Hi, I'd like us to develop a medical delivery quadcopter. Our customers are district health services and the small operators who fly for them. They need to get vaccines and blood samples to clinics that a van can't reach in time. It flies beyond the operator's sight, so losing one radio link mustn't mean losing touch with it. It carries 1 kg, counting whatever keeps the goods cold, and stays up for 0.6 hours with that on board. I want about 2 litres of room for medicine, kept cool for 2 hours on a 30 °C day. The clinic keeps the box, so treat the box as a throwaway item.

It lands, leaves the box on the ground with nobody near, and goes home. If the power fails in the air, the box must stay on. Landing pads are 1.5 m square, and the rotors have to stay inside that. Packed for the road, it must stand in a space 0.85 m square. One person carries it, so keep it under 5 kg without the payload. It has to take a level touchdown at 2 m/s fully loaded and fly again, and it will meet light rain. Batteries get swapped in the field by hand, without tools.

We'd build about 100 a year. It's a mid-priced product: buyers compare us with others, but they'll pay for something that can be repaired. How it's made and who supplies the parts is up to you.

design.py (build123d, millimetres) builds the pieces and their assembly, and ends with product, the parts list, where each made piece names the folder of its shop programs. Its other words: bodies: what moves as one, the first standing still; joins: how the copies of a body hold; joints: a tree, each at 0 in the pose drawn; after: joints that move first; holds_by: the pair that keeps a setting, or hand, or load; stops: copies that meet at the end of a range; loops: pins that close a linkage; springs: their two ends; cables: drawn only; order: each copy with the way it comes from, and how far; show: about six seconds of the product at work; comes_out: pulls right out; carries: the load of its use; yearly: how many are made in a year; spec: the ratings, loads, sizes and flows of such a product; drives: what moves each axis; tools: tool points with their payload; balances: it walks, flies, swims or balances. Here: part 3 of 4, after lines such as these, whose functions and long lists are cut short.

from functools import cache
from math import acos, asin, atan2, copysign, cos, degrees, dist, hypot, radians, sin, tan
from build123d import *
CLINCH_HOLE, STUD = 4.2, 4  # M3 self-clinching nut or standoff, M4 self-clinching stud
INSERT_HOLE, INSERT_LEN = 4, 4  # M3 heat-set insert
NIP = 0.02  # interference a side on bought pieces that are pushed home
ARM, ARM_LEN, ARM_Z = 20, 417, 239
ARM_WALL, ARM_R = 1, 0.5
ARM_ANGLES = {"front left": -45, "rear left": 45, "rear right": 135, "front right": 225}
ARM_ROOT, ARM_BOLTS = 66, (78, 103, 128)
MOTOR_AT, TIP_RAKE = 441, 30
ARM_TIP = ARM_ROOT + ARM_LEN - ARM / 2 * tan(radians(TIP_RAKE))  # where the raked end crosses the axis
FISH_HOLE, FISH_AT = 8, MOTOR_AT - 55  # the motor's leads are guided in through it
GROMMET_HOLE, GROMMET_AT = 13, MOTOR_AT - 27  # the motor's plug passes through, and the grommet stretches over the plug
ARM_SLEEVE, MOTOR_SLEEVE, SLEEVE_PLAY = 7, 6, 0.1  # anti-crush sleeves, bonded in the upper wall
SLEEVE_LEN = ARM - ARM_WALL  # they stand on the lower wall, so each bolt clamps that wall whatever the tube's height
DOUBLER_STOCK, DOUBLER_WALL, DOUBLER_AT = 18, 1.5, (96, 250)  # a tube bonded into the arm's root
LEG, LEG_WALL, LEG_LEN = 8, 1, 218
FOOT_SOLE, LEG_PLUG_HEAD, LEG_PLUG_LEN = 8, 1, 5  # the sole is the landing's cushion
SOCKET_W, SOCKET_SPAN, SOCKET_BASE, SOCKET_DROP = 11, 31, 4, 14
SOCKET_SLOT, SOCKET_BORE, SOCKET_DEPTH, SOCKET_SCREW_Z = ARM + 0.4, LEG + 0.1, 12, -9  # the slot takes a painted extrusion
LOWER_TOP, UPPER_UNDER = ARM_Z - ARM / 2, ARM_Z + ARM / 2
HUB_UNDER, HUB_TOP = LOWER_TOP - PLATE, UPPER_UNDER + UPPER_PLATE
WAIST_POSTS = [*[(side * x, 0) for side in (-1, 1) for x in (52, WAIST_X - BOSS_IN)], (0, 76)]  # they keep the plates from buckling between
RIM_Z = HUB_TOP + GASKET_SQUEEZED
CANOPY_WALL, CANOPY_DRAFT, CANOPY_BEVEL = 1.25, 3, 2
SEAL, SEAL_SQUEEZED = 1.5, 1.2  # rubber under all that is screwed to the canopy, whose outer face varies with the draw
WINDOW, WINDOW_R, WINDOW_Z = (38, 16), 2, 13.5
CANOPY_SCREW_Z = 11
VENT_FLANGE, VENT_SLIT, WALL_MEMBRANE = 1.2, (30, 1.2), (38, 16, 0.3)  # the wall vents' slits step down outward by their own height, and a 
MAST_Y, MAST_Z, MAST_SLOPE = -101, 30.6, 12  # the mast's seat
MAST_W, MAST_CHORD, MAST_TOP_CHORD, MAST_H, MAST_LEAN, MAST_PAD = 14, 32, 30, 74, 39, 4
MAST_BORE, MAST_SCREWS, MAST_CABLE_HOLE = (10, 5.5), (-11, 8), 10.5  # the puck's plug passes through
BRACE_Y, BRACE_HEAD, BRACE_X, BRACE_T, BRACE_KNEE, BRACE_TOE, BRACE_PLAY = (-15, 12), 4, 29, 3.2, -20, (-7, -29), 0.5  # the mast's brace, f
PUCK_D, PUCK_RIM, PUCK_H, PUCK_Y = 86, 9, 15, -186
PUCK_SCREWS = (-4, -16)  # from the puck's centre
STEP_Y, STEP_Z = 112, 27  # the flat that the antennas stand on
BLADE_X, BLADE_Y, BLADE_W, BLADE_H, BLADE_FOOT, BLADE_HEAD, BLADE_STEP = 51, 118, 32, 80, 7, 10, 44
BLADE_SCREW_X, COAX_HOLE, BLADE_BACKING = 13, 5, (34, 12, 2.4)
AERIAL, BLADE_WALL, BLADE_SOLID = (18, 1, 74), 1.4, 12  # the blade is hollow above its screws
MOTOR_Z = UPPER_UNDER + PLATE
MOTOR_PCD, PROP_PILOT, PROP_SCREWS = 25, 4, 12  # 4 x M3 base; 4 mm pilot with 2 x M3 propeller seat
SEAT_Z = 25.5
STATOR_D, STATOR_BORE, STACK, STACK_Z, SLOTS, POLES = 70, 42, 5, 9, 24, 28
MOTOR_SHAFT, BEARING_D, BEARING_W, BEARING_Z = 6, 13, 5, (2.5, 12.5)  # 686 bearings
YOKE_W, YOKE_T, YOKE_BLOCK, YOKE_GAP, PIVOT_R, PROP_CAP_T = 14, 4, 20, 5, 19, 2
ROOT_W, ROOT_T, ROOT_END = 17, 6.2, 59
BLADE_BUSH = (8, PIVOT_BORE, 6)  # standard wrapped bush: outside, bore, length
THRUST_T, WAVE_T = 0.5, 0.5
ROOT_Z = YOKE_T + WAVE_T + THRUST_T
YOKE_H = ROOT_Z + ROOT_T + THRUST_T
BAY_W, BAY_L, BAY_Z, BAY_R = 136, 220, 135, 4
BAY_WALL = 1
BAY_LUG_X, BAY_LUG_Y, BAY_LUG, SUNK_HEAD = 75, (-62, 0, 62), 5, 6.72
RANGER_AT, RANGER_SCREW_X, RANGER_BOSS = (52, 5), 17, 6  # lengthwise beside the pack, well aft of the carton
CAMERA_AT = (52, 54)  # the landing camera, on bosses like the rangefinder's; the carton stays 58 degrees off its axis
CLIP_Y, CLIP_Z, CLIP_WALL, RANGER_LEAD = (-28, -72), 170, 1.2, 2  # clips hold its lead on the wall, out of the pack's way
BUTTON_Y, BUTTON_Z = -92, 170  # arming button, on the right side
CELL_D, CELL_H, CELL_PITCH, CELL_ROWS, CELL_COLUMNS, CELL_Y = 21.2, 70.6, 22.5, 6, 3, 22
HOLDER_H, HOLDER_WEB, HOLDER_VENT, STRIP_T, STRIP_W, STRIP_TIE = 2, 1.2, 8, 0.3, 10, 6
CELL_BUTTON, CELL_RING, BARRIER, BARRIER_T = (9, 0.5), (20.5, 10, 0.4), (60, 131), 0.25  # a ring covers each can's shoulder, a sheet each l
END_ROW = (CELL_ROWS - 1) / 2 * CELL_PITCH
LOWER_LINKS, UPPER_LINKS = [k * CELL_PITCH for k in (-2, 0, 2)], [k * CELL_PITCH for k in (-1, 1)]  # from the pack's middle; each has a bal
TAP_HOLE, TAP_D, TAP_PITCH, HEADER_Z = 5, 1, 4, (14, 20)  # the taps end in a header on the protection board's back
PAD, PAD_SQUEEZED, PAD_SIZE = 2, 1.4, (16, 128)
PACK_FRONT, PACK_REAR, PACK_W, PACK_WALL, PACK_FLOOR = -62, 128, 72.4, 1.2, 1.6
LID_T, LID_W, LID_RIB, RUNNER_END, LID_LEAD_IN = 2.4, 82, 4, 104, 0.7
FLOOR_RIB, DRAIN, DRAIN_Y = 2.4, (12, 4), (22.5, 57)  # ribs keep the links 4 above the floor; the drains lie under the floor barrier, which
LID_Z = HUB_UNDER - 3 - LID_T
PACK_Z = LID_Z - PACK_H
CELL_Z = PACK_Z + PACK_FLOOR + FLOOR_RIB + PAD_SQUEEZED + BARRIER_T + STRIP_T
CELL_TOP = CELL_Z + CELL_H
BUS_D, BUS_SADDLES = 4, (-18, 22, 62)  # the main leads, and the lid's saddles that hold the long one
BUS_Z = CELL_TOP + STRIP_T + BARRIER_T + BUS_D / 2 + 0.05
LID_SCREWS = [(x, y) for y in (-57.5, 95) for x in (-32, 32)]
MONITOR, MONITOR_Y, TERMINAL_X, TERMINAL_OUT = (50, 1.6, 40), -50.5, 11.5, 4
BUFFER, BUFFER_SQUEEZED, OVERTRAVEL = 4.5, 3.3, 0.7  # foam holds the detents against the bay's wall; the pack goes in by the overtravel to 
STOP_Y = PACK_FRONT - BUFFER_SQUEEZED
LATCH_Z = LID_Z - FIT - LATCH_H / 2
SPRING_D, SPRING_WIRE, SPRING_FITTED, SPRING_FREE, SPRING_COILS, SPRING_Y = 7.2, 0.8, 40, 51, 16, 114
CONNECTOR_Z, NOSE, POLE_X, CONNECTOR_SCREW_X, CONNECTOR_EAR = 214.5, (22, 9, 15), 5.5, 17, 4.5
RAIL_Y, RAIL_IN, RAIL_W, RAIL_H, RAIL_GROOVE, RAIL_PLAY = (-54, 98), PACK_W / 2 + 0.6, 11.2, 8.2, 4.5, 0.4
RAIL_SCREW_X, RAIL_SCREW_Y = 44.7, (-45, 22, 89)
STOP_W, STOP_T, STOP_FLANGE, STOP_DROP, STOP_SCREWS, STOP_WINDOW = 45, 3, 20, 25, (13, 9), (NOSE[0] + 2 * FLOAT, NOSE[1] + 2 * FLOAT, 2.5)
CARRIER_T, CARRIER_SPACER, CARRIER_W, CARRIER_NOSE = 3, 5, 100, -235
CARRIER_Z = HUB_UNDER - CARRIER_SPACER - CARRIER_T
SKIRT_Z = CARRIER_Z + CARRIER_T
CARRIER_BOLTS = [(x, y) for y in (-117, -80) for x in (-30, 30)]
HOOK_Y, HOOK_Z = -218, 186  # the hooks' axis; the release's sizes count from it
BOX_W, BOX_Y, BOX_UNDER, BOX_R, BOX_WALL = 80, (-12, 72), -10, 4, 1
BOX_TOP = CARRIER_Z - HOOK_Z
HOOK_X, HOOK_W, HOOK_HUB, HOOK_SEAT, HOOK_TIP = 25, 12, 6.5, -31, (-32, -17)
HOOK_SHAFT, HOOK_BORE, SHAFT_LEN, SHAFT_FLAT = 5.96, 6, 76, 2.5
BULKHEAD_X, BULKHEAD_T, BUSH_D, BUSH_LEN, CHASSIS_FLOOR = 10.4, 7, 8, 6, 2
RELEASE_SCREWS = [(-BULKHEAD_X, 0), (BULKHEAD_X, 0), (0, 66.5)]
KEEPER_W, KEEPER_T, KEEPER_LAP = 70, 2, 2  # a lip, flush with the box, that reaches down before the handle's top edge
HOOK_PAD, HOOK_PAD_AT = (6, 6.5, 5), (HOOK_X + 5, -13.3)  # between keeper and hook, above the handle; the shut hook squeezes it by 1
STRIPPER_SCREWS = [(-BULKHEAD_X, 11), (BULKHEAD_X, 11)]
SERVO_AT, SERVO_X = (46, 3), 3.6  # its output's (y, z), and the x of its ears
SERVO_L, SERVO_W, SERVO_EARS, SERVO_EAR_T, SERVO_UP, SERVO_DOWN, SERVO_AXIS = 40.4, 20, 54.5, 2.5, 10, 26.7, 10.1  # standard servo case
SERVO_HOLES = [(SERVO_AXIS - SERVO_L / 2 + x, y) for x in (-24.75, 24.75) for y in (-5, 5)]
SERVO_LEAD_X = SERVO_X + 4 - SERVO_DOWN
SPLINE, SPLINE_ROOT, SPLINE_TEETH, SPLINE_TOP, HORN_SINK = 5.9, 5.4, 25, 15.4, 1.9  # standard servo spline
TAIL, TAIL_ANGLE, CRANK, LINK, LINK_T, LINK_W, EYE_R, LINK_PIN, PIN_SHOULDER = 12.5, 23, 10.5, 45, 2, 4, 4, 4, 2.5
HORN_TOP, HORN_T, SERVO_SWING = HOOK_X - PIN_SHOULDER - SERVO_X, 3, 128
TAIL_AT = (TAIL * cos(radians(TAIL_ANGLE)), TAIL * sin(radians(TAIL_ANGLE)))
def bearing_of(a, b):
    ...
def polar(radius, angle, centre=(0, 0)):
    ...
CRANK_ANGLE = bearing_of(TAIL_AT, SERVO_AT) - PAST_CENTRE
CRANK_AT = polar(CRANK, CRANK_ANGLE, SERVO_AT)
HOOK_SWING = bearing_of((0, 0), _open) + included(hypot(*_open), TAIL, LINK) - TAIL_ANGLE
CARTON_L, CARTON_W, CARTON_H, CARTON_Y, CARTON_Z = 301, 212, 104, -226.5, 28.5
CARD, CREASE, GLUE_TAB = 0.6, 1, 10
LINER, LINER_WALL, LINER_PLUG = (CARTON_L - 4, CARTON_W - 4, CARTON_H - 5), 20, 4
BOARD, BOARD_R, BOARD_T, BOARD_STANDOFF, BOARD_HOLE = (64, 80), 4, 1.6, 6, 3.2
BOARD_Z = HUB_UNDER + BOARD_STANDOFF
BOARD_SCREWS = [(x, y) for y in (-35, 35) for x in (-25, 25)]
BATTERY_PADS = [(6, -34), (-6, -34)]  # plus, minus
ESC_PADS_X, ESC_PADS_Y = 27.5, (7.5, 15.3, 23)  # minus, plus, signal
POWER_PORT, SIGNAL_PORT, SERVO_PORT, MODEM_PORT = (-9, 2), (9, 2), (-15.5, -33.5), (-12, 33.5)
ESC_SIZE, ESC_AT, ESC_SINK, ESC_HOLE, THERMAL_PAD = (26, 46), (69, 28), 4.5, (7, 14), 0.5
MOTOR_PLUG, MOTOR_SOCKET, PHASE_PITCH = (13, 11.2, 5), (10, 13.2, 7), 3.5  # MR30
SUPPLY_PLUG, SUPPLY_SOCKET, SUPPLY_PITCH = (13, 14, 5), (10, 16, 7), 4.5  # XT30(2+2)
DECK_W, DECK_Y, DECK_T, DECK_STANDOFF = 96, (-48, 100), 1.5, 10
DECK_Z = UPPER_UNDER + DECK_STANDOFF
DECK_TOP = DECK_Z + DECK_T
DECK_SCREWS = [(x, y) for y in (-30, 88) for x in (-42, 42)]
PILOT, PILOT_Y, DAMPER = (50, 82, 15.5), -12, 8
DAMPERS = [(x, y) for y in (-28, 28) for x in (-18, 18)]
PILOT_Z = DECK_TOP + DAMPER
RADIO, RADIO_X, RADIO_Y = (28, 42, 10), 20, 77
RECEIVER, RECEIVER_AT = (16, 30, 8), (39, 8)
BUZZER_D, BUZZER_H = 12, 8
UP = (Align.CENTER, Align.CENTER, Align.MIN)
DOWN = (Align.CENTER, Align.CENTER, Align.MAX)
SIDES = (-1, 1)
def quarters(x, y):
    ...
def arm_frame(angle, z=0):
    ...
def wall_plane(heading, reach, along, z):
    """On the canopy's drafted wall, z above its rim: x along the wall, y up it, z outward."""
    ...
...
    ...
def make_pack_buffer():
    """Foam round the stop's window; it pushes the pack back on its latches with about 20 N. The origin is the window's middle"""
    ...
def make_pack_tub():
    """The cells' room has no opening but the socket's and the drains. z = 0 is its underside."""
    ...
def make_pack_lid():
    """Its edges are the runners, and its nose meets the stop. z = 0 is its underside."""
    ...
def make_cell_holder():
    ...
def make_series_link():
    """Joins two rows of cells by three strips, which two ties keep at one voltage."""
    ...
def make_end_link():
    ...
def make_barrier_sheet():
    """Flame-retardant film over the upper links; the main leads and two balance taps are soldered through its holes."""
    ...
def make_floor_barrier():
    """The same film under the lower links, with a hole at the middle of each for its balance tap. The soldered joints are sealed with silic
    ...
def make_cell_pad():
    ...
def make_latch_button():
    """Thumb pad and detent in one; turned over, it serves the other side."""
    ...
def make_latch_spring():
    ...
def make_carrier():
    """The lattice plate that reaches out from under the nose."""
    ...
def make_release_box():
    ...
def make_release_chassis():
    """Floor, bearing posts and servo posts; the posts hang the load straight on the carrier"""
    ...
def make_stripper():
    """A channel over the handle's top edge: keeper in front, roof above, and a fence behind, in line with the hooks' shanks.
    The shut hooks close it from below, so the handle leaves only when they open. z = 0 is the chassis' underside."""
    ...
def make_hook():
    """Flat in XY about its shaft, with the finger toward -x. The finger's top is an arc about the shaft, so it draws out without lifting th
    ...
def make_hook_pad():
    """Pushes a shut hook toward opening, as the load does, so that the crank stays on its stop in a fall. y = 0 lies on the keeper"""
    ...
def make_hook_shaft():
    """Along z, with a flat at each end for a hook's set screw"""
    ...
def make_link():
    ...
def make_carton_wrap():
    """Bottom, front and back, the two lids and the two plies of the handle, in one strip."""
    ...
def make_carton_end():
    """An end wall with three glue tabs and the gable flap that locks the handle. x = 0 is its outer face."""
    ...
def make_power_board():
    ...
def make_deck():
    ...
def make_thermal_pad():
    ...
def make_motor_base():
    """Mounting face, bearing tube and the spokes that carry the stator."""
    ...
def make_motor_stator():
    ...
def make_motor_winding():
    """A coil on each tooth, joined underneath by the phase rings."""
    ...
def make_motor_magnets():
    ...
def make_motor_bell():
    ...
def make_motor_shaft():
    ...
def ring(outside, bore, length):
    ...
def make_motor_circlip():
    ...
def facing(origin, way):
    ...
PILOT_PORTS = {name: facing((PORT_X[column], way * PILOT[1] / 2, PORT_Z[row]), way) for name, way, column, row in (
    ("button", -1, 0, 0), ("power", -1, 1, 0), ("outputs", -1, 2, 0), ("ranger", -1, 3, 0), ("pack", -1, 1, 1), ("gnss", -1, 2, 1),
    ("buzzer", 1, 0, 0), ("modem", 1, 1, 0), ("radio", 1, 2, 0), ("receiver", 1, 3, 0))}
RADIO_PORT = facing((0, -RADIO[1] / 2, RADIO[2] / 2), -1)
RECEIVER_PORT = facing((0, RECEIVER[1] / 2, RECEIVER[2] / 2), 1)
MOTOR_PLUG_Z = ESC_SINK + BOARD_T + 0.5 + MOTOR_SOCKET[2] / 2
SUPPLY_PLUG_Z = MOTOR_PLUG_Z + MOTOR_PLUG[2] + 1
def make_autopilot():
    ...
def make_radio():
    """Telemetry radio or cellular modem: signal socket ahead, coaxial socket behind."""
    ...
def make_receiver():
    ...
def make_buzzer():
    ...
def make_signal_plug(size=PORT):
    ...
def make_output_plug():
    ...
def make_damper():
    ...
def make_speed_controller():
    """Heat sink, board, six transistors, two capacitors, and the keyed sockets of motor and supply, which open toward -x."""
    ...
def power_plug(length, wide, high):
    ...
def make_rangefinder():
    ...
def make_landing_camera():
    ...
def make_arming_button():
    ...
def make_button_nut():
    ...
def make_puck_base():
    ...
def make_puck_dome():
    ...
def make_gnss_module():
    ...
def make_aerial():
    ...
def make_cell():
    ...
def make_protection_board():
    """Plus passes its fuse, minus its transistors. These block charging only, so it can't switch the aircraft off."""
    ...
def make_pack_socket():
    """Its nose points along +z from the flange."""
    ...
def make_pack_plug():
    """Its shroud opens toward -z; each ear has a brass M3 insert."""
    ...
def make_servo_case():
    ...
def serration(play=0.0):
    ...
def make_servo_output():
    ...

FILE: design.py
def make_servo_crank():
    """An aluminium arm, splined to the servo's output; the link passes over its sunk screw."""
    with BuildPart() as crank:
        with Locations((0, 0, SERVO_UP + 2.1)):
            Cylinder(4.5, HORN_TOP - SERVO_UP - 2.1, align=UP)
        with BuildSketch(Plane.XY.offset(HORN_TOP - HORN_T)):
            with Locations((CRANK / 2, 0)):
                SlotCenterToCenter(CRANK, 2 * EYE_R)
        extrude(amount=HORN_T)
        with Locations((CRANK, 0)):
            Hole(3 / 2)
        with BuildSketch():
            add(serration(0.03))
        extrude(amount=SPLINE_TOP, mode=Mode.SUBTRACT)
        with Locations((0, 0, HORN_TOP)):
            CounterBoreHole(3.2 / 2, 3, HORN_SINK)
    return crank.part


# ======== Bought: fasteners and fittings

def key_socket(across, z, depth):
    with BuildPart() as hollow:
        with BuildSketch(Plane.XY.offset(z)):
            RegularPolygon(across / 2, 6, major_radius=False)
        extrude(amount=-depth)
    return hollow.part


def button_screw(d, length):
    """ISO 7380"""
    r, high = 0.95 * d, 0.55 * d
    with BuildPart() as screw:
        with BuildSketch(Plane.XZ):
            with BuildLine():
                Polyline((0.385 * d, high), (0, high), (0, -length), (0.38 * d, -length), (d / 2, 0.12 * d - length), (d / 2, 0), (r, 0), (r, 0.15 * high))
                ThreePointArc((r, 0.15 * high), (0.72 * d, 0.66 * high), (0.385 * d, high))
            make_face()
        revolve(axis=Axis.Z)
        add(key_socket(0.5 + d / 2, high, 0.6 * high), mode=Mode.SUBTRACT)
    return screw.part


def cap_screw(d, length):
    """ISO 4762"""
    with BuildPart() as screw:
        Cylinder(0.75 * d + 0.5, d, align=UP)
        Cylinder(d / 2, length, align=DOWN)
        chamfer([screw.edges().sort_by(Axis.Z)[k] for k in (0, -1)], 0.3)
        add(key_socket(d - 0.5, d, 0.55 * d), mode=Mode.SUBTRACT)
    return screw.part


def sunk_screw(d, length):
    """ISO 10642"""
    r = 1.12 * d
    with BuildPart() as screw:
        with BuildSketch(Plane.XZ):
            Polygon((0, 0), (0, -length), (0.4 * d, -length), (d / 2, 0.1 * d - length), (d / 2, d / 2 - r), (r, 0), align=None)
        revolve(axis=Axis.Z)
        add(key_socket(0.5 + d / 2, 0, 0.44 * d), mode=Mode.SUBTRACT)
    return screw.part


def set_screw(d, length):
    """ISO 4026"""
    with BuildPart() as screw:
        Cylinder(d / 2, length, align=DOWN)
        chamfer(screw.edges().sort_by(Axis.Z)[0], 0.12 * d)
        add(key_socket(d / 2, 0, 0.4 * length), mode=Mode.SUBTRACT)
    return screw.part


def tapping_screw(d, length):
    r, high = 0.95 * d, 0.83 * d
    with BuildPart() as screw:
        with BuildSketch(Plane.XZ):
            Polygon((0, -length), (0.1 * d, -length), (d / 2, 0.8 * d - length), (d / 2, 0), (r, 0), (r, 0.58 * high), (0.62 * d, high), (0, high), align=None)
        revolve(axis=Axis.Z)
        with Locations((0, 0, high)):
            for turn in (0, 90):
                Box(d, 0.22 * d, 0.5 * high, rotation=(0, 0, turn), align=DOWN, mode=Mode.SUBTRACT)
    return screw.part


def make_link_pin():
    """A shoulder screw; z = 0 is the shoulder's face."""
    with BuildPart() as pin:
        Cylinder(3 / 2, HORN_T, align=DOWN)
        Cylinder(LINK_PIN / 2 - 0.025, PIN_SHOULDER, align=UP)
        with Locations((0, 0, PIN_SHOULDER)):
            Cylinder(3.5, 2.5, align=UP)
        add(key_socket(2, PIN_SHOULDER + 2.5, 1.6), mode=Mode.SUBTRACT)
    return pin.part


def make_lock_nut():
    """ISO 10511 M4"""
    with BuildPart() as nut:
        with BuildSketch():
            RegularPolygon(3.5, 6, major_radius=False)
        extrude(amount=3.2)
        with Locations((0, 0, 3.2)):
            Cone(3.3, 2.8, 1.8, align=UP)
        Hole(2)
    return nut.part


def make_clinch_nut():
    with BuildPart() as nut:
        Cylinder(6.3 / 2, 1.5, align=UP)
        Cylinder(CLINCH_HOLE / 2, 0.9, align=DOWN)
        Hole(3 / 2)
    return nut.part


def make_stud(length):
    """Self-clinching; its head lies flush in the sheet, at z = 0."""
    with BuildPart() as stud:
        Cylinder(STUD / 2, length, align=UP)
        chamfer(stud.edges().sort_by(Axis.Z)[-1], 0.45)
    return stud.part


def hexagon_post(d, across_flats):
    """It stands between the hub's plates, threaded right through."""
    with BuildPart() as post:
        with BuildSketch():
            RegularPolygon(across_flats / 2, 6, major_radius=False)
            Circle(d / 2, mode=Mode.SUBTRACT)
        extrude(amount=ARM)
    return post.part


def sleeve(outside, bore, length):
    """With a lead-in at each end."""
    with BuildPart() as tube:
        add(ring(outside, bore, length))
        chamfer(tube.edges().filter_by(GeomType.CIRCLE), 0.3)
    return tube.part


def make_insert():
    with BuildPart() as insert:
        Cylinder(INSERT_HOLE / 2, INSERT_LEN, align=DOWN)
        Hole(3 / 2)
    return insert.part


def make_grommet():
    with BuildPart() as grommet:
        with Locations((0, 0, 1), (0, 0, -ARM_WALL - 1)):
            Cylinder(GROMMET_HOLE / 2 + 1.5, 2)
        fillet(grommet.edges().filter_by(GeomType.CIRCLE), 0.8)
        Cylinder(GROMMET_HOLE / 2, ARM_WALL, align=DOWN)
        Hole(GROMMET_HOLE / 2 - 1.5)
    return grommet.part


def make_bush():
    with BuildPart() as bush:
        Cylinder(6, 1, align=UP)
        Cylinder(BUSH_D / 2 + NIP, BUSH_LEN - 1, align=DOWN)
        Hole(HOOK_BORE / 2 + 0.02)
    return bush.part


def make_liner():
    with BuildPart() as tub:
        with BuildSketch():
            RectangleRounded(*LINER[:2], 6)
        extrude(amount=LINER[2] - LINER_WALL + LINER_PLUG)
        with BuildSketch(Plane.XY.offset(LINER_WALL)):
            RectangleRounded(LINER[0] - 2 * LINER_WALL, LINER[1] - 2 * LINER_WALL, 6)
        extrude(amount=LINER[2], mode=Mode.SUBTRACT)
    return tub.part


def make_liner_lid():
    with BuildPart() as lid:
        with BuildSketch():
            RectangleRounded(*LINER[:2], 6)
        extrude(amount=LINER_WALL - LINER_PLUG)
        with BuildSketch():
            RectangleRounded(LINER[0] - 2 * LINER_WALL - 1, LINER[1] - 2 * LINER_WALL - 1, 6)
        extrude(amount=-LINER_PLUG)
    return lid.part


def make_cold_pack():
    with BuildPart() as pack:
        Box(160, 110, 15, align=UP)
        fillet(pack.edges(), 6)
    return pack.part


# ======== Places

def flat(points, z):
    return [Pos(x, y, z) for x, y in points]


def under(points, z):
    """Turned over, as a screw that goes in from below."""
    return [Pos(x, y, z) * Rot(180, 0, 0) for x, y in points]


def across(x, at=(0, 0), angle=0):
    """In the release's linkage: the piece's z along the hooks' axis."""
    return RELEASE * Plane.YZ.location * Pos(*at, x) * Rot(0, 0, angle)


FLIP = Rot(180, 0, 0)
ARMS = [arm_frame(angle, ARM_Z) for angle in ARM_ANGLES.values()]
TIPS = [arm_frame(angle) * Pos(MOTOR_AT, 0) for angle in ARM_ANGLES.values()]
MOTORS = [tip * Pos(0, 0, MOTOR_Z) for tip in TIPS]
BELLS = [motor * Rot(0, 0, 90) for motor in MOTORS]
HUBS = [bell * Pos(0, 0, SEAT_Z) for bell in BELLS]
PIVOTS = [hub * Rot(0, 0, turn) * Pos(PIVOT_R, 0) for hub in HUBS for turn in (0, 180)]
BLADES = [pivot * Pos(0, 0, ROOT_Z + ROOT_T / 2) for pivot in PIVOTS]
TIP_FACE = Plane((ARM_TIP, 0, 0), x_dir=(0, 1, 0), z_dir=(-cos(radians(TIP_RAKE)), 0, sin(radians(TIP_RAKE)))).location
CANOPY = Pos(0, 0, RIM_Z)
CANOPY_SCREWS = [CANOPY * wall_plane(*post, CANOPY_SCREW_Z).location for post in POSTS]
VENTS = [CANOPY * wall_plane(heading, reach, 0, WINDOW_Z).offset(-CANOPY_WALL).location for heading, reach in WINDOWS]
MAST = CANOPY * Pos(MAST_SEAT.offset(SEAL_SQUEEZED).origin)
PUCK = MAST * Pos(0, PUCK_Y - MAST_Y, MAST_H)

ANTENNAS = flat([(side * BLADE_X, BLADE_Y) for side in SIDES], RIM_Z + STEP_Z + SEAL_SQUEEZED)
CONTROLLERS = [Pos(x, y, LOWER_TOP + THERMAL_PAD) * Rot(0, 0, 0 if x > 0 else 180) for x, y in quarters(*ESC_AT)]
RELEASE = Pos(0, HOOK_Y, HOOK_Z)
SERVO = across(SERVO_X, SERVO_AT)
CARTON = Pos(0, CARTON_Y, CARTON_Z)
AUTOPILOT = Pos(0, PILOT_Y, PILOT_Z)
RADIOS = flat([(side * RADIO_X, RADIO_Y) for side in SIDES], DECK_TOP)  # modem, telemetry
RECEIVER_PLACE = Pos(*RECEIVER_AT, DECK_TOP)
PLUGS = {**{name: AUTOPILOT * place for name, place in PILOT_PORTS.items()}, "at modem": RADIOS[0] * RADIO_PORT, "at radio": RADIOS[1] * RADIO_PORT, "at receiver": RECEIVER_PLACE * RECEIVER_PORT}
SIGNAL_PLUGS = [place for name, place in PLUGS.items() if name != "outputs"]
PACK_PLUG = facing((0, STOP_Y - STOP_T, CONNECTOR_Z), -1)
RANGER, CAMERA = [Pos(*at, BAY_Z + BAY_WALL + RANGER_BOSS) * Rot(0, 0, 90) for at in (RANGER_AT, CAMERA_AT)]
BUTTON = Plane((BAY_WALL - BAY_W / 2, BUTTON_Y, BUTTON_Z), z_dir=(-1, 0, 0)).location
PLUS_UP = [k // CELL_COLUMNS % 2 == 1 for k in range(len(CELL_AT))]
CELL_PLACES = [Pos(x, CELL_Y + y, CELL_Z) if up else Pos(x, CELL_Y + y, CELL_TOP) * FLIP for (x, y), up in zip(CELL_AT, PLUS_UP)]
BUSH_X = HOOK_X - 10.1  # the flange's face; a 10 mm spacer lies between it and the hook


if __name__ == "__main__":
    arm, arm_bush, tip_cap, motor_plate, leg_socket, leg, foot = make_arm(), make_arm_bush(), make_tip_cap(), make_motor_plate(), make_leg_socket(), make_leg(), make_foot()
    motor_base, stator, winding, magnets, bell, motor_shaft, circlip = make_motor_base(), make_motor_stator(), make_motor_winding(), make_motor_magnets(), make_motor_bell(), make_motor_shaft(), make_motor_circlip()
    outer_ring, inner_ring = ring(BEARING_D, 8.3, BEARING_W), ring(8.2, MOTOR_SHAFT, BEARING_W)
    yoke, prop_cap, cw_blade, ccw_blade = make_yoke(), make_prop_cap(), make_cw_blade(), make_ccw_blade()
    side_skirt, ear_ledge, vent, antenna_blade, aerial, rail = make_side_skirt(), make_ear_ledge(), make_vent(), make_antenna_blade(), make_aerial(), make_rail()
    cell, holder, series_link, end_link, cell_pad, latch_button = make_cell(), make_cell_holder(), make_series_link(), make_end_link(), make_cell_pad(), make_latch_button()
    hook, bush, link_pin, carton_end = make_hook(), make_bush(), make_link_pin(), make_carton_end()
    esc, thermal_pad, radio, damper, signal_plug, grommet = make_speed_controller(), make_thermal_pad(), make_radio(), make_damper(), make_signal_plug(), make_grommet()
    m3 = {length: button_screw(3, length) for length in (5, 6, 8, 10, 12, 20)}
    m4 = {length: button_screw(4, length) for length in (8, 16)}
    motor_screw, grub, plastic_screw, small_screw, long_small_screw = cap_screw(3, 30), set_screw(3, 4), tapping_screw(2.9, 9.5), tapping_screw(2.2, 6.5), tapping_screw(2.2, 9.5)
    long_plastic_screw, plug_screw, antenna_backing = tapping_screw(2.9, 13), sunk_screw(3, 6), make_antenna_backing()
    motor_plug, controller_plug, cell_ring = power_plug(*MOTOR_PLUG), power_plug(*SUPPLY_PLUG), ring(*CELL_RING)
    arm_doubler, leg_plug, wall_membrane = make_arm_doubler(), make_leg_plug(), make_wall_membrane()
    stud, waist_post, carrier_post = make_stud(30), hexagon_post(3, 5.5), hexagon_post(4, 7)
    blade_pin, blade_bush = make_blade_pin(), sleeve(BLADE_BUSH[0] + NIP, *BLADE_BUSH[1:])
    bay_screw, lock_nut, clinch_nut, insert = sunk_screw(3, 8), make_lock_nut(), make_clinch_nut(), make_insert()
    arm_sleeve, motor_sleeve, carrier_spacer = sleeve(ARM_SLEEVE, 4.3, SLEEVE_LEN), sleeve(MOTOR_SLEEVE, 3.2, SLEEVE_LEN), ring(8, 4.3, CARRIER_SPACER)
    board_standoff, deck_standoff, hook_spacer = ring(CLINCH_HOLE, 3, BOARD_STANDOFF), ring(CLINCH_HOLE, 3, DECK_STANDOFF), ring(12, 6.4, 10)
    seal_washer, antenna_gasket = ring(6, 3.2, SEAL), make_antenna_gasket()
    thrust_washer, wave_washer, hook_pad = ring(12, 6.2, THRUST_T), ring(12, 6.2, WAVE_T), make_hook_pad()

    assembly = Compound(children=[
        Pos(0, 0, HUB_UNDER) * make_lower_plate(),  # Lower plate-1
        Pos(0, 0, UPPER_UNDER) * make_upper_plate(),  # Upper plate-1
        *[place * clinch_nut for place in flat(BAY_SCREWS + RAIL_SCREWS + STOP_SCREW_AT, LOWER_TOP)],  # Plate nut
        *[place * board_standoff for place in flat(BOARD_SCREWS, HUB_UNDER)],  # Board standoff
        *[place * deck_standoff for place in flat(DECK_SCREWS, UPPER_UNDER)],  # Deck standoff
        *[place * waist_post for place in flat(WAIST_POSTS, LOWER_TOP)],  # Waist post
        *[place * m3[6] for place in flat(WAIST_POSTS, HUB_TOP) + under(WAIST_POSTS, HUB_UNDER)],  # Waist post screw
        *[place * carrier_post for place in flat(CARRIER_BOLTS, LOWER_TOP)],  # Carrier post
        *[place * m4[8] for place in flat(CARRIER_BOLTS, HUB_TOP)],  # Carrier post screw
        *[place * arm for place in ARMS],  # Arm
        *[place * arm_doubler for place in ARMS],  # Arm doubler
        *[place * Plane.YZ.offset(ARM_ROOT).location * arm_bush for place in ARMS],  # Arm bush
        *[place * TIP_FACE * tip_cap for place in ARMS],  # Tip cap
        *[place * Pos(GROMMET_AT, 0, ARM / 2) * grommet for place in ARMS],  # Grommet
        *[place * arm_sleeve for place in flat(ARM_BOLT_AT, LOWER_TOP + ARM_WALL)],  # Hub sleeve
        *[place * stud for place in flat(ARM_BOLT_AT, HUB_UNDER)],  # Arm stud
        *[place * lock_nut for place in flat(ARM_BOLT_AT, HUB_TOP)],  # Arm nut
        *[tip * Pos(side * MOTOR_PCD / 2, 0, LOWER_TOP + ARM_WALL) * motor_sleeve for tip in TIPS for side in SIDES],  # Motor sleeve
        *[tip * Pos(0, 0, UPPER_UNDER) * motor_plate for tip in TIPS],  # Motor plate
        *[tip * Pos(side * MOTOR_PCD / 2, 0, LOWER_TOP) * FLIP * motor_screw for tip in TIPS for side in SIDES],  # Motor screw
        *[tip * Pos(0, 0, LOWER_TOP) * leg_socket for tip in TIPS],  # Leg socket
        *[tip * Pos(0, side * MOTOR_PCD / 2, LOWER_TOP - SOCKET_BASE) * FLIP * motor_screw for tip in TIPS for side in SIDES],  # Socket screw
        *[tip * Pos(0, 0, FOOT_SOLE + LEG_PLUG_HEAD) * leg for tip in TIPS],  # Leg
        *[tip * Pos(0, 0, FOOT_SOLE) * leg_plug for tip in TIPS],  # Leg plug
        *[tip * facing((0, LEG / 2 + 4, LOWER_TOP + SOCKET_SCREW_Z), 1) * grub for tip in TIPS],  # Leg set screw
        *[tip * foot for tip in TIPS],  # Foot
        *[place * motor_base for place in MOTORS],  # Motor base
        *[place * stator for place in MOTORS],  # Motor stator
        *[place * winding for place in MOTORS],  # Motor winding
        *[place * Pos(0, 0, z) * outer_ring for place in MOTORS for z in BEARING_Z],  # Motor bearing outer ring
        *[place * Pos(0, 0, z) * inner_ring for place in BELLS for z in BEARING_Z],  # Motor bearing inner ring
        *[place * motor_shaft for place in BELLS],  # Motor shaft
        *[place * Pos(0, 0, BEARING_Z[0] - 0.7) * circlip for place in BELLS],  # Motor circlip
        *[place * magnets for place in BELLS],  # Motor magnets
        *[place * bell for place in BELLS],  # Motor bell
        *[place * yoke for place in HUBS],  # Propeller yoke
        *[place * Pos(0, 0, YOKE_H) * prop_cap for place in HUBS],  # Propeller cap
        *[place * Pos(side * PROP_SCREWS / 2, 0, YOKE_H + PROP_CAP_T) * m3[20] for place in HUBS for side in SIDES],  # Propeller screw
        *[place * blade_pin for place in PIVOTS],  # Blade pin
        *[place * Pos(0, 0, z) * thrust_washer for z in (ROOT_Z - THRUST_T, ROOT_Z + ROOT_T) for place in PIVOTS],  # Blade washer
        *[place * Pos(0, 0, YOKE_T) * wave_washer for place in PIVOTS],  # Blade wave washer
        *[place * Pos(0, 0, -BLADE_BUSH[2] / 2) * blade_bush for place in BLADES],  # Blade bush
        *[place * Pos(0, 0, YOKE_H + PROP_CAP_T) * m3[8] for place in PIVOTS],  # Blade bolt
        *[place * cw_blade for place in BLADES[0:2] + BLADES[4:6]],  # Clockwise blade
        *[place * ccw_blade for place in BLADES[2:4] + BLADES[6:8]],  # Anticlockwise blade
        Pos(0, 0, SKIRT_Z) * Rot(0, 0, -90) * make_front_skirt(),  # Front skirt-1
        Pos(0, 0, SKIRT_Z) * Rot(0, 0, 90) * make_rear_skirt(),  # Rear skirt-1
        *[Pos(0, 0, SKIRT_Z) * Rot(0, 0, heading) * side_skirt for heading in (0, 180)],  # Side skirt
        *[Pos(0, 0, (HUB_UNDER + SKIRT_Z) / 2) * Rot(x, y, 0) * ear_ledge for x in (0, 180) for y in (0, 180)],  # Ear ledge
        *[place * plastic_screw for place in flat(SKIRT_SCREWS, HUB_TOP)],  # Skirt screw
        *[place * Pos(0, 0, -CANOPY_WALL - 0.07) * insert for place in CANOPY_SCREWS],  # Skirt insert
        Pos(0, 0, HUB_TOP) * make_gasket(),  # Gasket-1
        CANOPY * make_canopy(),  # Canopy-1
        CANOPY * make_vent_membrane(),  # Vent membrane-1
        *[place * seal_washer for place in CANOPY_SCREWS],  # Sealing washer
        *[place * Pos(0, 0, SEAL_SQUEEZED) * m3[6] for place in CANOPY_SCREWS],  # Canopy screw
        *[place * vent for place in VENTS],  # Vent
        *[place * Pos(0, 0, -VENT_FLANGE) * wall_membrane for place in VENTS],  # Wall membrane
        CANOPY * MAST_SEAT.location * make_mast_gasket(),  # Mast gasket-1
        MAST * make_mast(),  # Mast-1
        CANOPY * BRACE_SEAT.location * make_mast_brace(),  # Mast brace-1
        *[CANOPY * BRACE_SEAT.location * place * long_plastic_screw for place in under([(0, y) for y in MAST_SCREWS], -BRACE_HEAD)],  # Mast screw
        PUCK * make_puck_base(),  # GNSS base-1
        PUCK * make_gnss_module(),  # GNSS module-1
        PUCK * make_puck_dome(),  # GNSS dome-1
        *[PUCK * place * m3[8] for place in under([(0, y) for y in PUCK_SCREWS], -MAST_PAD)],  # GNSS screw
        *[place * Pos(0, 0, -SEAL_SQUEEZED) * antenna_gasket for place in ANTENNAS],  # Antenna gasket
        *[place * Pos(0, 0, -SEAL_SQUEEZED - CANOPY_WALL - BLADE_BACKING[2]) * antenna_backing for place in ANTENNAS],  # Antenna backing
        *[place * antenna_blade for place in ANTENNAS],  # Antenna blade
        *[place * Pos(0, BLADE_WALL + (AERIAL[1] - BLADE_FOOT) / 2, 2) * aerial for place in ANTENNAS],  # Antenna board
        *[place * long_small_screw for place in under(BLADE_SCREWS, RIM_Z + STEP_Z - CANOPY_WALL - BLADE_BACKING[2])],  # Antenna screw
        *[place * thermal_pad for place in flat(quarters(*ESC_AT), LOWER_TOP)],  # Thermal pad
        *[place * esc for place in CONTROLLERS],  # Speed controller
        *[place * Pos(0, 0, MOTOR_PLUG_Z) * motor_plug for place in CONTROLLERS],  # Motor plug
        *[place * Pos(0, 0, SUPPLY_PLUG_Z) * controller_plug for place in CONTROLLERS],  # Controller plug
        *[place * m3[6] for place in under(ESC_SCREWS, HUB_UNDER)],  # Controller screw
        Pos(0, 0, BOARD_Z) * make_power_board(),  # Power board-1
        *[place * m3[6] for place in flat(BOARD_SCREWS, BOARD_Z + BOARD_T)],  # Board screw
        Pos(0, 0, DECK_Z) * make_deck(),  # Deck-1
        *[place * m3[6] for place in flat(DECK_SCREWS, DECK_TOP)],  # Deck screw
        *[Pos(0, PILOT_Y) * place * damper for place in flat(DAMPERS, DECK_TOP)],  # Damper
        *[Pos(0, PILOT_Y) * place * m3[5] for place in under(DAMPERS, DECK_Z)],  # Damper screw
        AUTOPILOT * make_autopilot(),  # Autopilot-1
        RADIOS[0] * radio,  # Cellular modem-1
        RADIOS[1] * radio,  # Telemetry radio-1
        RECEIVER_PLACE * make_receiver(),  # Control receiver-1
        Pos(-RECEIVER_AT[0], RECEIVER_AT[1], DECK_TOP) * make_buzzer(),  # Buzzer-1
        *[place * signal_plug for place in SIGNAL_PLUGS],  # Signal plug
        PLUGS["outputs"] * make_output_plug(),  # Output plug-1
        Pos(0, 0, BAY_Z) * make_bay(),  # Battery bay-1
        *[place * bay_screw for place in under(BAY_SCREWS, HUB_UNDER - BAY_LUG)],  # Bay screw
        RANGER * make_rangefinder(),  # Rangefinder-1
        *[RANGER * Pos(side * RANGER_SCREW_X, 0, 2) * small_screw for side in SIDES],  # Rangefinder screw
        CAMERA * make_landing_camera(),  # Landing camera-1
        *[CAMERA * Pos(side * RANGER_SCREW_X, 0, 2) * small_screw for side in SIDES],  # Camera screw
        BUTTON * make_arming_button(),  # Arming button-1
        BUTTON * Pos(0, 0, BAY_WALL) * make_button_nut(),  # Button nut-1
        *[Pos(0, RAIL_SCREW_Y[1], HUB_UNDER) * Rot(0, 0, turn) * Pos(RAIL_IN, 0) * rail for turn in (0, 180)],  # Battery rail
        *[place * m3[12] for place in under(RAIL_SCREWS, HUB_UNDER - RAIL_H)],  # Rail screw
        Pos(0, STOP_Y, HUB_UNDER) * FLIP * make_pack_stop(),  # Pack stop-1
        facing((0, STOP_Y + BUFFER, CONNECTOR_Z), -1) * make_pack_buffer(),  # Pack buffer-1
        *[place * m3[6] for place in under(STOP_SCREW_AT, HUB_UNDER - STOP_T)],  # Stop screw
        PACK_PLUG * make_pack_plug(),  # Battery plug-1
        *[PACK_PLUG * place * plug_screw for place in under([(side * CONNECTOR_SCREW_X, 0) for side in SIDES], 0.1 - STOP_T)],  # Plug screw
        Pos(0, 0, PACK_Z) * make_pack_tub(),  # Pack tub-1
        Pos(0, 0, LID_Z) * make_pack_lid(),  # Pack lid-1
        *[place * long_plastic_screw for place in flat(LID_SCREWS, LID_Z + LID_T)],  # Lid screw
        *[place * cell for place in CELL_PLACES],  # Cell
        *[place * Pos(0, 0, CELL_H - CELL_BUTTON[1]) * cell_ring for place in CELL_PLACES],  # Cell ring
        *[Pos(0, CELL_Y, z) * holder for z in (CELL_Z + 1, CELL_TOP - 1 - HOLDER_H)],  # Cell holder
        *[Pos(0, CELL_Y + y, z) * series_link for links, z in ((LOWER_LINKS, CELL_Z - STRIP_T), (UPPER_LINKS, CELL_TOP)) for y in links],  # Series link
        *[Pos(0, CELL_Y + side * END_ROW, CELL_TOP) * end_link for side in SIDES],  # End link
        Pos(0, CELL_Y, CELL_TOP + STRIP_T) * make_barrier_sheet(),  # Barrier sheet-1
        Pos(0, CELL_Y, CELL_Z - STRIP_T - BARRIER_T) * make_floor_barrier(),  # Floor barrier-1
        *[Pos(side * CELL_PITCH, CELL_Y, z) * cell_pad for z in (PACK_Z + PACK_FLOOR + FLOOR_RIB, LID_Z - LID_RIB - PAD) for side in SIDES],  # Cell pad
        Pos(0, MONITOR_Y, CELL_Z) * make_protection_board(),  # Protection board-1
        facing((0, PACK_FRONT + PACK_WALL, CONNECTOR_Z), -1) * make_pack_socket(),  # Battery socket-1
        *[Pos(0, 0, LATCH_Z) * Rot(0, turn, 0) * latch_button for turn in (0, 180)],  # Latch button
        Pos(-SPRING_FITTED / 2, SPRING_Y, LATCH_Z) * Rot(0, 90, 0) * make_latch_spring(),  # Latch spring-1
        Pos(0, 0, CARRIER_Z) * make_carrier(),  # Cargo carrier-1
        *[place * carrier_spacer for place in flat(CARRIER_BOLTS, SKIRT_Z)],  # Carrier spacer
        *[place * m4[16] for place in under(CARRIER_BOLTS, CARRIER_Z)],  # Carrier bolt
        RELEASE * make_release_box(),  # Release box-1
        RELEASE * make_release_chassis(),  # Release chassis-1
        RELEASE * Pos(0, 0, BOX_UNDER) * make_stripper(),  # Stripper-1
        *[RELEASE * place * plastic_screw for place in flat(STRIPPER_SCREWS, BOX_UNDER + CHASSIS_FLOOR)],  # Stripper screw
        *[RELEASE * Pos(side * HOOK_PAD_AT[0], BOX_Y[0] + KEEPER_T, HOOK_PAD_AT[1]) * hook_pad for side in SIDES],  # Hook pad
        *[RELEASE * place * insert for place in flat(RELEASE_SCREWS, BOX_TOP - BOX_WALL)],  # Chassis insert
        *[RELEASE * place * m3[10] for place in flat(RELEASE_SCREWS, BOX_TOP + CARRIER_T)],  # Release screw
        *[RELEASE * Rot(0, side * 90, 0) * Pos(0, 0, BUSH_X - 1) * bush for side in SIDES],  # Hook bush
        *[RELEASE * Rot(0, side * 90, 0) * Pos(0, 0, HOOK_X - 10) * hook_spacer for side in SIDES],  # Hook spacer
        across(0) * make_hook_shaft(),  # Hook shaft-1
        *[across(x) * hook for x in (-HOOK_X - HOOK_W, HOOK_X)],  # Cargo hook
        *[RELEASE * facing((side * (HOOK_X + HOOK_W / 2), -SHAFT_FLAT - 4, 0), -1) * grub for side in SIDES],  # Hook set screw
        SERVO * make_servo_case(),  # Servo case-1
        SERVO * Rot(0, 0, CRANK_ANGLE) * make_servo_output(),  # Servo output-1
        SERVO * Rot(0, 0, CRANK_ANGLE) * make_servo_crank(),  # Servo crank-1
        SERVO * Pos(0, 0, HORN_TOP - HORN_SINK) * m3[6],  # Crank screw-1
        *[SERVO * place * plastic_screw for place in flat(SERVO_HOLES, SERVO_EAR_T)],  # Servo screw
        across(HOOK_X - (PIN_SHOULDER + LINK_T) / 2, TAIL_AT, bearing_of(TAIL_AT, CRANK_AT)) * make_link(),  # Release link-1
        across(SERVO_X + HORN_TOP, CRANK_AT) * link_pin,  # Link pin-1
        across(HOOK_X, TAIL_AT) * FLIP * link_pin,  # Link pin-2
        CARTON * make_carton_wrap(),  # Carton wrap-1
        *[CARTON * Rot(0, 0, turn) * Pos(CARTON_L / 2, 0) * carton_end for turn in (0, 180)],  # Carton end
        CARTON * Pos(0, 0, 2 * CARD) * make_liner(),  # Liner-1
        CARTON * Pos(0, 0, 2 * CARD + LINER[2] - LINER_WALL + LINER_PLUG) * make_liner_lid(),  # Liner lid-1
        CARTON * Pos(0, 0, 2 * CARD + LINER_WALL) * make_cold_pack(),  # Cold pack-1
    ])


# ======== Wiring

def spot(place, x=0, y=0, z=0):
    return (place * Pos(x, y, z)).position


def lead(d, colour, *corners, body="frame"):
    """A cable that runs straight between these corners and bends round each at 3.4 diameters."""
    corners, radius = [Vector(c) for c in corners], 3.4 * d
    ways = [(b - a).normalized() for a, b in zip(corners, corners[1:])]
    through = [(corners[0], ways[0])]
    for corner, before, after in zip(corners[1:], ways, ways[1:]):
        half = radians(before.get_angle(after)) / 2
        through.append((corner - before * radius * tan(half), before))
        if half > 0.4:
            through.append((corner + (after - before).normalized() * radius * (1 / cos(half) - 1), (before + after).normalized()))
        through.append((corner + after * radius * tan(half), after))
    through.append((corners[-1], ways[-1]))
    return {"d": d, "finish": f"{colour} rubber", "through": [[body, [round(v, 2) for v in p], [round(v, 3) for v in way]] for p, way in through]}


def plug(name):
    return spot(PLUGS[name], z=3)


BOARD_TOP = BOARD_Z + BOARD_T


def motor_leads(place):
    """Three phases from the winding down the arm to their plug, and the power board's tail of supply and signal to the controller's other plug."""
    sx, sy = (1 if v > 0 else -1 for v in tuple(spot(place, MOTOR_AT))[:2])
    side, leads = -sx * sy * 5.5, []
    for k, colour in enumerate(("black", "yellow", "red")):
        step, turn = 2.5 * (k - 1), spot(place, ARM_ROOT - 8 - 4 * k, side, 2.5 * (k - 1))
        y, z = sy * (ESC_AT[1] + PHASE_PITCH * (1 - k)), LOWER_TOP + THERMAL_PAD + MOTOR_PLUG_Z
        leads.append(lead(2.4, colour, spot(place, GROMMET_AT, step, MOTOR_Z + STACK_Z - 3 - ARM_Z), spot(place, GROMMET_AT, step), spot(place, FISH_AT, step), spot(place, DOUBLER_AT[1] + 20, side, step), turn,
                          (turn.X, y, z), (sx * (ESC_AT[0] - MOTOR_PLUG[0]), y, z)))
    for k, (d, colour, pad) in enumerate(zip((3, 3, 1.5), ("black", "red", "white"), ESC_PADS_Y)):
        y, z = sy * (ESC_AT[1] + SUPPLY_PITCH * (k - 1)), LOWER_TOP + THERMAL_PAD + SUPPLY_PLUG_Z
        leads.append(lead(d, colour, (sx * ESC_PADS_X, sy * pad, BOARD_TOP + d / 2), (sx * (42 - 4 * k), y, z), (sx * (ESC_AT[0] - SUPPLY_PLUG[0]), y, z)))
    return leads


def to_front(d, colour, name, *corners):
    """A lead that rises from its last corner and turns into the autopilot's front."""
    end = plug(name)
    return lead(d, colour, *corners, (end.X, corners[-1][1], end.Z), end)


def to_rear(d, colour, name, end):
    start = plug(name)
    if end.Y > start.Y:
        return lead(d, colour, start, start + Vector(0, 4, 0), end - Vector(0, 4, 0), end)
    return lead(d, colour, start, start + Vector(0, 9, 0), (end.X, start.Y + 9, end.Z), end)

def balance_tap(y, x, way):
    """From the middle of a link, out through the barrier's hole and forward to the header; way is 1 for an upper link and -1 for a lower one."""
    link, header = (CELL_TOP + STRIP_T, HEADER_Z[1]) if way > 0 else (CELL_Z - STRIP_T, HEADER_Z[0])
    run = link + way * (BARRIER_T + TAP_D)
    return lead(TAP_D, "white", (0, CELL_Y + y, link + way * TAP_D / 2), (x, CELL_Y + y - TAP_HOLE, run), (x, HEADER_Y, run), (x, HEADER_Y, CELL_Z + header), body="pack")


CRAWL_Z = (HUB_TOP + DECK_Z) / 2  # between the upper plate and the deck
SERVO_LEAD_Z, PORT_LEVEL = HOOK_Z + SERVO_AT[1], BOARD_TOP + 2.2
TERMINAL_Y, TERMINAL_Z, HEADER_Y, CAN_FRONT = MONITOR_Y - TERMINAL_OUT, CELL_Z + MONITOR[2], MONITOR_Y + 2, CELL_Y - END_ROW - CELL_D / 2
COAX_Z, CLIP_X = DECK_TOP + RADIO[2] / 2, BAY_W / 2 - BAY_WALL - RANGER_LEAD / 2
cables = [
    *[cable for place in ARMS for cable in motor_leads(place)],
    *[lead(4.2, colour, (x, STOP_Y - STOP_T - 14, CONNECTOR_Z), (x, -97, CONNECTOR_Z), (x, -97, 243.5), (x, -60, 243.5), (x, y, BOARD_TOP + 2.3)) for colour, (x, y) in zip(("red", "black"), BATTERY_PADS)],
    *[lead(BUS_D, colour, (side * TERMINAL_X, CELL_Y + side * END_ROW, BUS_Z), (side * TERMINAL_X, TERMINAL_Y, BUS_Z), (side * TERMINAL_X, TERMINAL_Y, TERMINAL_Z), body="pack") for side, colour in zip(SIDES, ("black", "red"))],
    *[lead(BUS_D, colour, (side * POLE_X, TERMINAL_Y, TERMINAL_Z), (side * POLE_X, TERMINAL_Y, CONNECTOR_Z - 2.5), body="pack") for side, colour in zip(SIDES, ("black", "red"))],
    *[balance_tap(y, k * TAP_PITCH, -1) for y, k in zip(LOWER_LINKS, (0, -1, 1))],
    *[balance_tap(y, k * TAP_PITCH, 1) for y, k in zip(UPPER_LINKS, SIDES)],
    lead(TAP_D, "black", *[(0, y, CELL_Z + HEADER_Z[1] + rise) for y, rise in ((HEADER_Y, 0), (HEADER_Y, 5), (CAN_FRONT - TAP_D / 2, 13), (CAN_FRONT - TAP_D / 2, 20))], body="pack"),  # the thermistor, taped to a can
    lead(1.5, "grey", (0, TERMINAL_Y, TERMINAL_Z), (0, TERMINAL_Y, CONNECTOR_Z - 10), (0, PACK_FRONT + PACK_WALL + 2.8, CONNECTOR_Z - 2), body="pack"),
    to_front(2, "grey", "pack", (0, STOP_Y - STOP_T - 14, CONNECTOR_Z), (0, -104, CONNECTOR_Z), (0, -104, CRAWL_Z), (plug("pack").X, -74, CRAWL_Z)),
    *[to_front(2.2, "grey", name, (x, y, BOARD_TOP + 5), (x, y, CRAWL_Z), (plug(name).X, -66, CRAWL_Z)) for name, (x, y) in (("power", POWER_PORT), ("outputs", SIGNAL_PORT))],
    *[lead(1.2, colour, (SERVO_LEAD_X + x, HOOK_Y + SERVO_AT[0] + SERVO_AXIS, SERVO_LEAD_Z), (SERVO_LEAD_X + x, -140, SERVO_LEAD_Z), (SERVO_LEAD_X + x, -140, CARRIER_Z - 2),
           (SERVO_LEAD_X + x, -100, CARRIER_Z - 2), (x - 13, -90, PORT_LEVEL), (SERVO_PORT[0] + x, -55, PORT_LEVEL), (SERVO_PORT[0] + x, SERVO_PORT[1] - 6.3, PORT_LEVEL))
      for colour, x in (("brown", -1.3), ("red", 0), ("orange", 1.3))],
    to_front(2, "blue", "button", spot(BUTTON, z=-15), (-11, BUTTON_Y, BUTTON_Z), (-11, -103, 215), (-13, -103, CRAWL_Z), (plug("button").X, -66, CRAWL_Z)),
    lead(1.5, "green", spot(CAMERA, -13, 0, 6.5), spot(RANGER, 13, 0, 6.5)),  # the landing camera joins the rangefinder's bus
    to_front(RANGER_LEAD, "green", "ranger", spot(RANGER, z=10), (*RANGER_AT, CLIP_Z), (CLIP_X, CLIP_Y[0] + 10, CLIP_Z), (CLIP_X, -90, CLIP_Z), (14, -90, CLIP_Z), (14, -90, CRAWL_Z), (plug("ranger").X, -66, CRAWL_Z)),
    lead(3, "black", spot(PUCK, 0, MAST_Y + MAST_TOP_Y - PUCK_Y - 1.6, 2), spot(MAST), spot(MAST, 0, 11, -16), (64, -87, 266), (64, -68, 270), plug("gnss") - Vector(0, 12, 0), plug("gnss")),  # with a loop, for lifting the canopy
    to_rear(2, "grey", "modem", plug("at modem")),
    to_rear(2, "grey", "radio", plug("at radio")),
    to_rear(2, "grey", "receiver", plug("at receiver")),
    to_rear(2, "black", "buzzer", Vector(-RECEIVER_AT[0], RECEIVER_AT[1] + BUZZER_D / 2, DECK_TOP + BUZZER_H / 2)),
    *[lead(1.2, colour, (x, MODEM_PORT[1] + 6.3, PORT_LEVEL), (x, 108, PORT_LEVEL), (x, 108, DECK_TOP + RADIO[2] / 2), (x, RADIO_Y + RADIO[1] / 2, DECK_TOP + RADIO[2] / 2))
      for colour, x in (("black", MODEM_PORT[0] - 0.7), ("red", MODEM_PORT[0] + 0.7))],
    *[lead(1.5, "black", (side * RADIO_X, RADIO_Y + RADIO[1] / 2 + 3, COAX_Z), (side * RADIO_X, 108, COAX_Z), (side * 76, 108, COAX_Z), (side * 76, 68, COAX_Z), (side * 60, 68, COAX_Z + 2),
           (side * BLADE_X, BLADE_Y - 1, COAX_Z + 4), spot(blade, 0, -1, 2)) for side, blade in zip(SIDES, ANTENNAS)],  # coaxial, with a loop likewise
]


# ======== The product

def made(name, material, finish, **more):
    return {name: {"folder": name.lower().replace(" ", "_"), "material": material, "finish": finish, **more}}


def unit(name, sold_as, material, finish, grams, **more):
    return {name: {"bought": sold_as, "material": material, "finish": finish, "grams": grams, **more}}


def standard(size, *names, **more):
    return {name: {"bought": size, **more} for name in names}


def thread(d, start, end, male=False):
    return {"male": male, "d": d, "pitch": {3: 0.5, 4: 0.7, 7: 0.75}[d], "from": list(start), "to": list(end)}


def copies(name, *numbers):
    return [f"{name}-{k}" for k in numbers]


def every(name, count):
    return copies(name, *range(1, count + 1))


def pair(name, k):
    """The two copies that belong to the k-th arm."""
    return copies(name, 2 * k - 1, 2 * k)


def hub_sleeves(k):
    return every("Hub sleeve", k * len(ARM_BOLTS))[-len(ARM_BOLTS):]


def put(names, way=None, travel=30, **more):
    step = {"put": [names] if isinstance(names, str) else names, **more}
    return {**step, "from": [round(v, 4) for v in way], "travel": travel} if way else step


def group(name, steps, way=None, travel=30, **more):
    return [{"group": name, "steps": steps}, put(f"@{name}", way, travel, **more)]


def axis_of(place, x=0, y=0, z=1):
    return tuple(spot(place, x, y, z) - place.position)


ABOVE, BELOW, AHEAD, BEHIND, LEFT, RIGHT = (0, 0, 1), (0, 0, -1), (0, -1, 0), (0, 1, 0), (1, 0, 0), (-1, 0, 0)
RED, BLACK, BLACK_METAL = "#c8141c plastic", "#1c1c1e plastic", "#1c1c1e anodised aluminium"
MOTOR = "brushless outrunner motor 7005, 230 KV, 24 slots and 28 poles, 25 V, 12 A continuous and 18 A peak, two 686 ball bearings"
GNSS, RELEASE_SERVO, CONNECTOR = "GNSS puck with compass, 86 mm, 5 V 0.5 W", "digital servo 40 x 20, metal gears, 1 N m, 5 V 2 A", "anti-spark battery connector, 2 poles 70 A and 4 signal pins, panel mount"
ROTORS = list(enumerate(ARM_ANGLES, 1))
BLADE_NAMES = [*pair("Clockwise blade", 1), *pair("Anticlockwise blade", 1), *pair("Clockwise blade", 2), *pair("Anticlockwise blade", 2)]


def stator_of(k):
    return [f"Motor base-{k}", f"Motor stator-{k}", f"Motor winding-{k}", *pair("Motor bearing outer ring", k)]


def rotor_of(k):
    return [f"Motor bell-{k}", f"Motor magnets-{k}", f"Motor shaft-{k}", f"Motor circlip-{k}", *pair("Motor bearing inner ring", k)]


def arm_steps(k):
    place = ARMS[k - 1]
    return group(f"arm {k}", [
        put(f"Arm-{k}"), put(f"Arm doubler-{k}", axis_of(place, -1, 0, 0), DOUBLER_AT[1] - ARM_ROOT + 10), put(f"Grommet-{k}", ABOVE), put(f"Arm bush-{k}", axis_of(place, -1, 0, 0)), put(f"Tip cap-{k}", axis_of(place, 1, 0, 0)),
        put(hub_sleeves(k) + pair("Motor sleeve", k), ABOVE), put(f"Motor plate-{k}", ABOVE), put(stator_of(k) + rotor_of(k), ABOVE),
        put(pair("Motor screw", k), BELOW, 40), put(f"Leg socket-{k}", BELOW, 40), put(pair("Socket screw", k), BELOW, 40),
        put(f"Leg-{k}", BELOW), put(f"Leg set screw-{k}", axis_of(place, 0, 1, 0)), put(f"Leg plug-{k}", BELOW), put(f"Foot-{k}", BELOW)], ABOVE, 60)


def propeller_steps(k):
    """Built from a pair of blades matched for weight, and balanced to 2 g mm."""
    blades = [step for n in (2 * k - 1, 2 * k) for step in group(f"blade {n}", [put(BLADE_NAMES[n - 1]), put(f"Blade bush-{n}", ABOVE)], ABOVE)]
    return [*group(f"propeller {k}", [
        put(f"Propeller yoke-{k}"), put(pair("Blade pin", k), BELOW), put(pair("Blade wave washer", k), ABOVE), put(pair("Blade washer", k), ABOVE), *blades, put(pair("Blade washer", k + 4), ABOVE),
        put(f"Propeller cap-{k}", ABOVE), put(pair("Blade bolt", k), ABOVE)], ABOVE), put(pair("Propeller screw", k), ABOVE)]


def skirt_steps(k, name):
    inserts = [put(f"Skirt insert-{n}", axis_of(CANOPY_SCREWS[n - 1]), 10) for n in (2 * k - 1, 2 * k)]
    return group(f"skirt {k}", [put(name), *inserts], (*polar(1, WINDOWS[k - 1][0]), 0), 40)


SKIRTS = ["Front skirt-1", "Side skirt-1", "Rear skirt-1", "Side skirt-2"]
CELLS, RINGS = every("Cell", len(CELL_AT)), every("Cell ring", len(CELL_AT))
LINKED_ROWS = {"Series link-1": (0, 1), "Series link-2": (2, 3), "Series link-3": (4, 5), "Series link-4": (1, 2), "Series link-5": (3, 4), "End link-1": (0,), "End link-2": (5,)}
PLUG_HOSTS = ["Autopilot-1"] * (len(PILOT_PORTS) - 1) + ["Cellular modem-1", "Telemetry radio-1", "Control receiver-1"]
HOVER = 9 * 360
SWUNG_SHUT = {"at": tuple(spot(RELEASE)), "axis": LEFT, "angle": round(HOOK_SWING)}

product = {
    "name": "Medical delivery quadcopter",
    "yearly": 100,
    "pieces": {
        **made("Lower plate", "aluminium 6061-T6", BLACK_METAL), **made("Upper plate", "aluminium 6061-T6", BLACK_METAL),
        **made("Arm", "aluminium 6061-T6", "#e2dccf paint"), **made("Arm doubler", "aluminium 6061-T6", "aluminium"), **made("Arm bush", "ASA", BLACK), **made("Tip cap", "ASA", RED),
        **made("Motor plate", "aluminium 6061-T6", BLACK_METAL),
        **made("Leg socket", "aluminium 6061-T6", BLACK_METAL), **made("Leg", "aluminium 7075-T6", BLACK_METAL), **made("Leg plug", "ASA", BLACK), **made("Foot", "silicone", "#c8141c rubber"),
        **made("Propeller yoke", "aluminium 7075-T6", BLACK_METAL), **made("Propeller cap", "aluminium 7075-T6", BLACK_METAL), **made("Blade pin", "stainless steel 303", "stainless steel"),
        **made("Front skirt", "ASA", BLACK), **made("Rear skirt", "ASA", BLACK), **made("Side skirt", "ASA", BLACK), **made("Ear ledge", "ASA", BLACK), **made("Gasket", "foam", "black foam"),
        **made("Canopy", "ASA", RED), **made("Vent", "ASA", "#333336 plastic"), **made("Mast", "ASA", RED), **made("Antenna blade", "ASA", BLACK),
        **made("Mast brace", "ASA", BLACK), **made("Antenna backing", "ASA", BLACK),
        **made("Mast gasket", "silicone", "#c8141c rubber"), **made("Antenna gasket", "silicone", "black rubber"),
        **made("Thermal pad", "silicone", "grey rubber"), **made("Power board", "FR4", "green"), **made("Deck", "phenolic laminate", BLACK),
        **made("Battery bay", "ASA", BLACK), **made("Battery rail", "acetal (POM)", BLACK), **made("Pack stop", "aluminium 6063-T6", "aluminium"), **made("Pack buffer", "foam", "black foam"),
        **made("Pack tub", "ABS V0", "#2c2c30 plastic"), **made("Pack lid", "ABS V0", "#2c2c30 plastic"), **made("Cell holder", "PC V0", BLACK),
        **made("Series link", "copper", "copper"), **made("End link", "copper", "copper"), **made("Barrier sheet", "PC V0", "white plastic"), **made("Floor barrier", "PC V0", "white plastic"), **made("Cell pad", "foam", "black foam"),
        **made("Latch button", "ASA", RED), **made("Latch spring", "stainless steel 304", "stainless steel"),
        **made("Cargo carrier", "aluminium 7075-T6", BLACK_METAL), **made("Release box", "ASA", RED), **made("Release chassis", "ASA", RED), **made("Stripper", "ASA", RED),
        **made("Hook shaft", "aluminium 7075-T6", BLACK_METAL), **made("Cargo hook", "aluminium 6061-T6", "#c8141c anodised aluminium"), **made("Release link", "phosphor bronze", "bronze"),
        **made("Carton wrap", "card", "white card"), **made("Carton end", "card", "white card"),

        **unit("Motor base", MOTOR, "aluminium 7075", BLACK_METAL, 19, threads=[thread(3, (*polar(MOTOR_PCD / 2, a), 0), (*polar(MOTOR_PCD / 2, a), STACK_Z + 1)) for a in (0, 90, 180, 270)]),
        **unit("Motor stator", MOTOR, "electrical steel", "grey steel", 43), **unit("Motor winding", MOTOR, "copper", "copper", 38),
        **unit("Motor bearing outer ring", MOTOR, "bearing steel", "steel", 2), **unit("Motor bearing inner ring", MOTOR, "bearing steel", "steel", 0.7),
        **unit("Motor shaft", MOTOR, "stainless steel", "steel", 6), **unit("Motor circlip", MOTOR, "spring steel", "blackened steel", 0.2), **unit("Motor magnets", MOTOR, "neodymium", "nickel", 18),
        **unit("Motor bell", MOTOR, "aluminium and steel", "#242426 paint", 58, threads=[thread(3, (side * PROP_SCREWS / 2, 0, SEAT_Z), (side * PROP_SCREWS / 2, 0, SEAT_Z - 7.2)) for side in SIDES]),
        **unit("Clockwise blade", "folding propeller blade 600 x 180, carbon, bore 8, clockwise", "carbon fibre and epoxy", "#2a2a2c plastic", 21),
        **unit("Anticlockwise blade", "folding propeller blade 600 x 180, carbon, bore 8, anticlockwise", "carbon fibre and epoxy", "#2a2a2c plastic", 21),
        **unit("Speed controller", "brushless speed controller 6S 25 V 40 A, potted, current limit set to 17 A, with heat sink, MR30 and XT30(2+2) sockets", "aluminium and FR4", "#24406e paint", 25,
               threads=[thread(3, (side * ESC_HOLE[0], side * ESC_HOLE[1], 0), (side * ESC_HOLE[0], side * ESC_HOLE[1], ESC_SINK + 0.8)) for side in SIDES]),
        **unit("Motor plug", "MR30 connector plug, 3 poles, 15 A continuous and 30 A peak", "PA6 and brass", "yellow plastic", 1.1),
        **unit("Controller plug", "XT30(2+2) connector plug, 2 poles of 15 A continuous and 30 A peak, and 2 signal pins", "PA6 and brass", "yellow plastic", 1.4),
        **unit("Autopilot", "autopilot with inertial unit, barometer and compass, 5 V 2.5 W", "ABS", "#e07818 plastic", 38, threads=[thread(3, (x, y, 0), (x, y, 6)) for x, y in DAMPERS]),
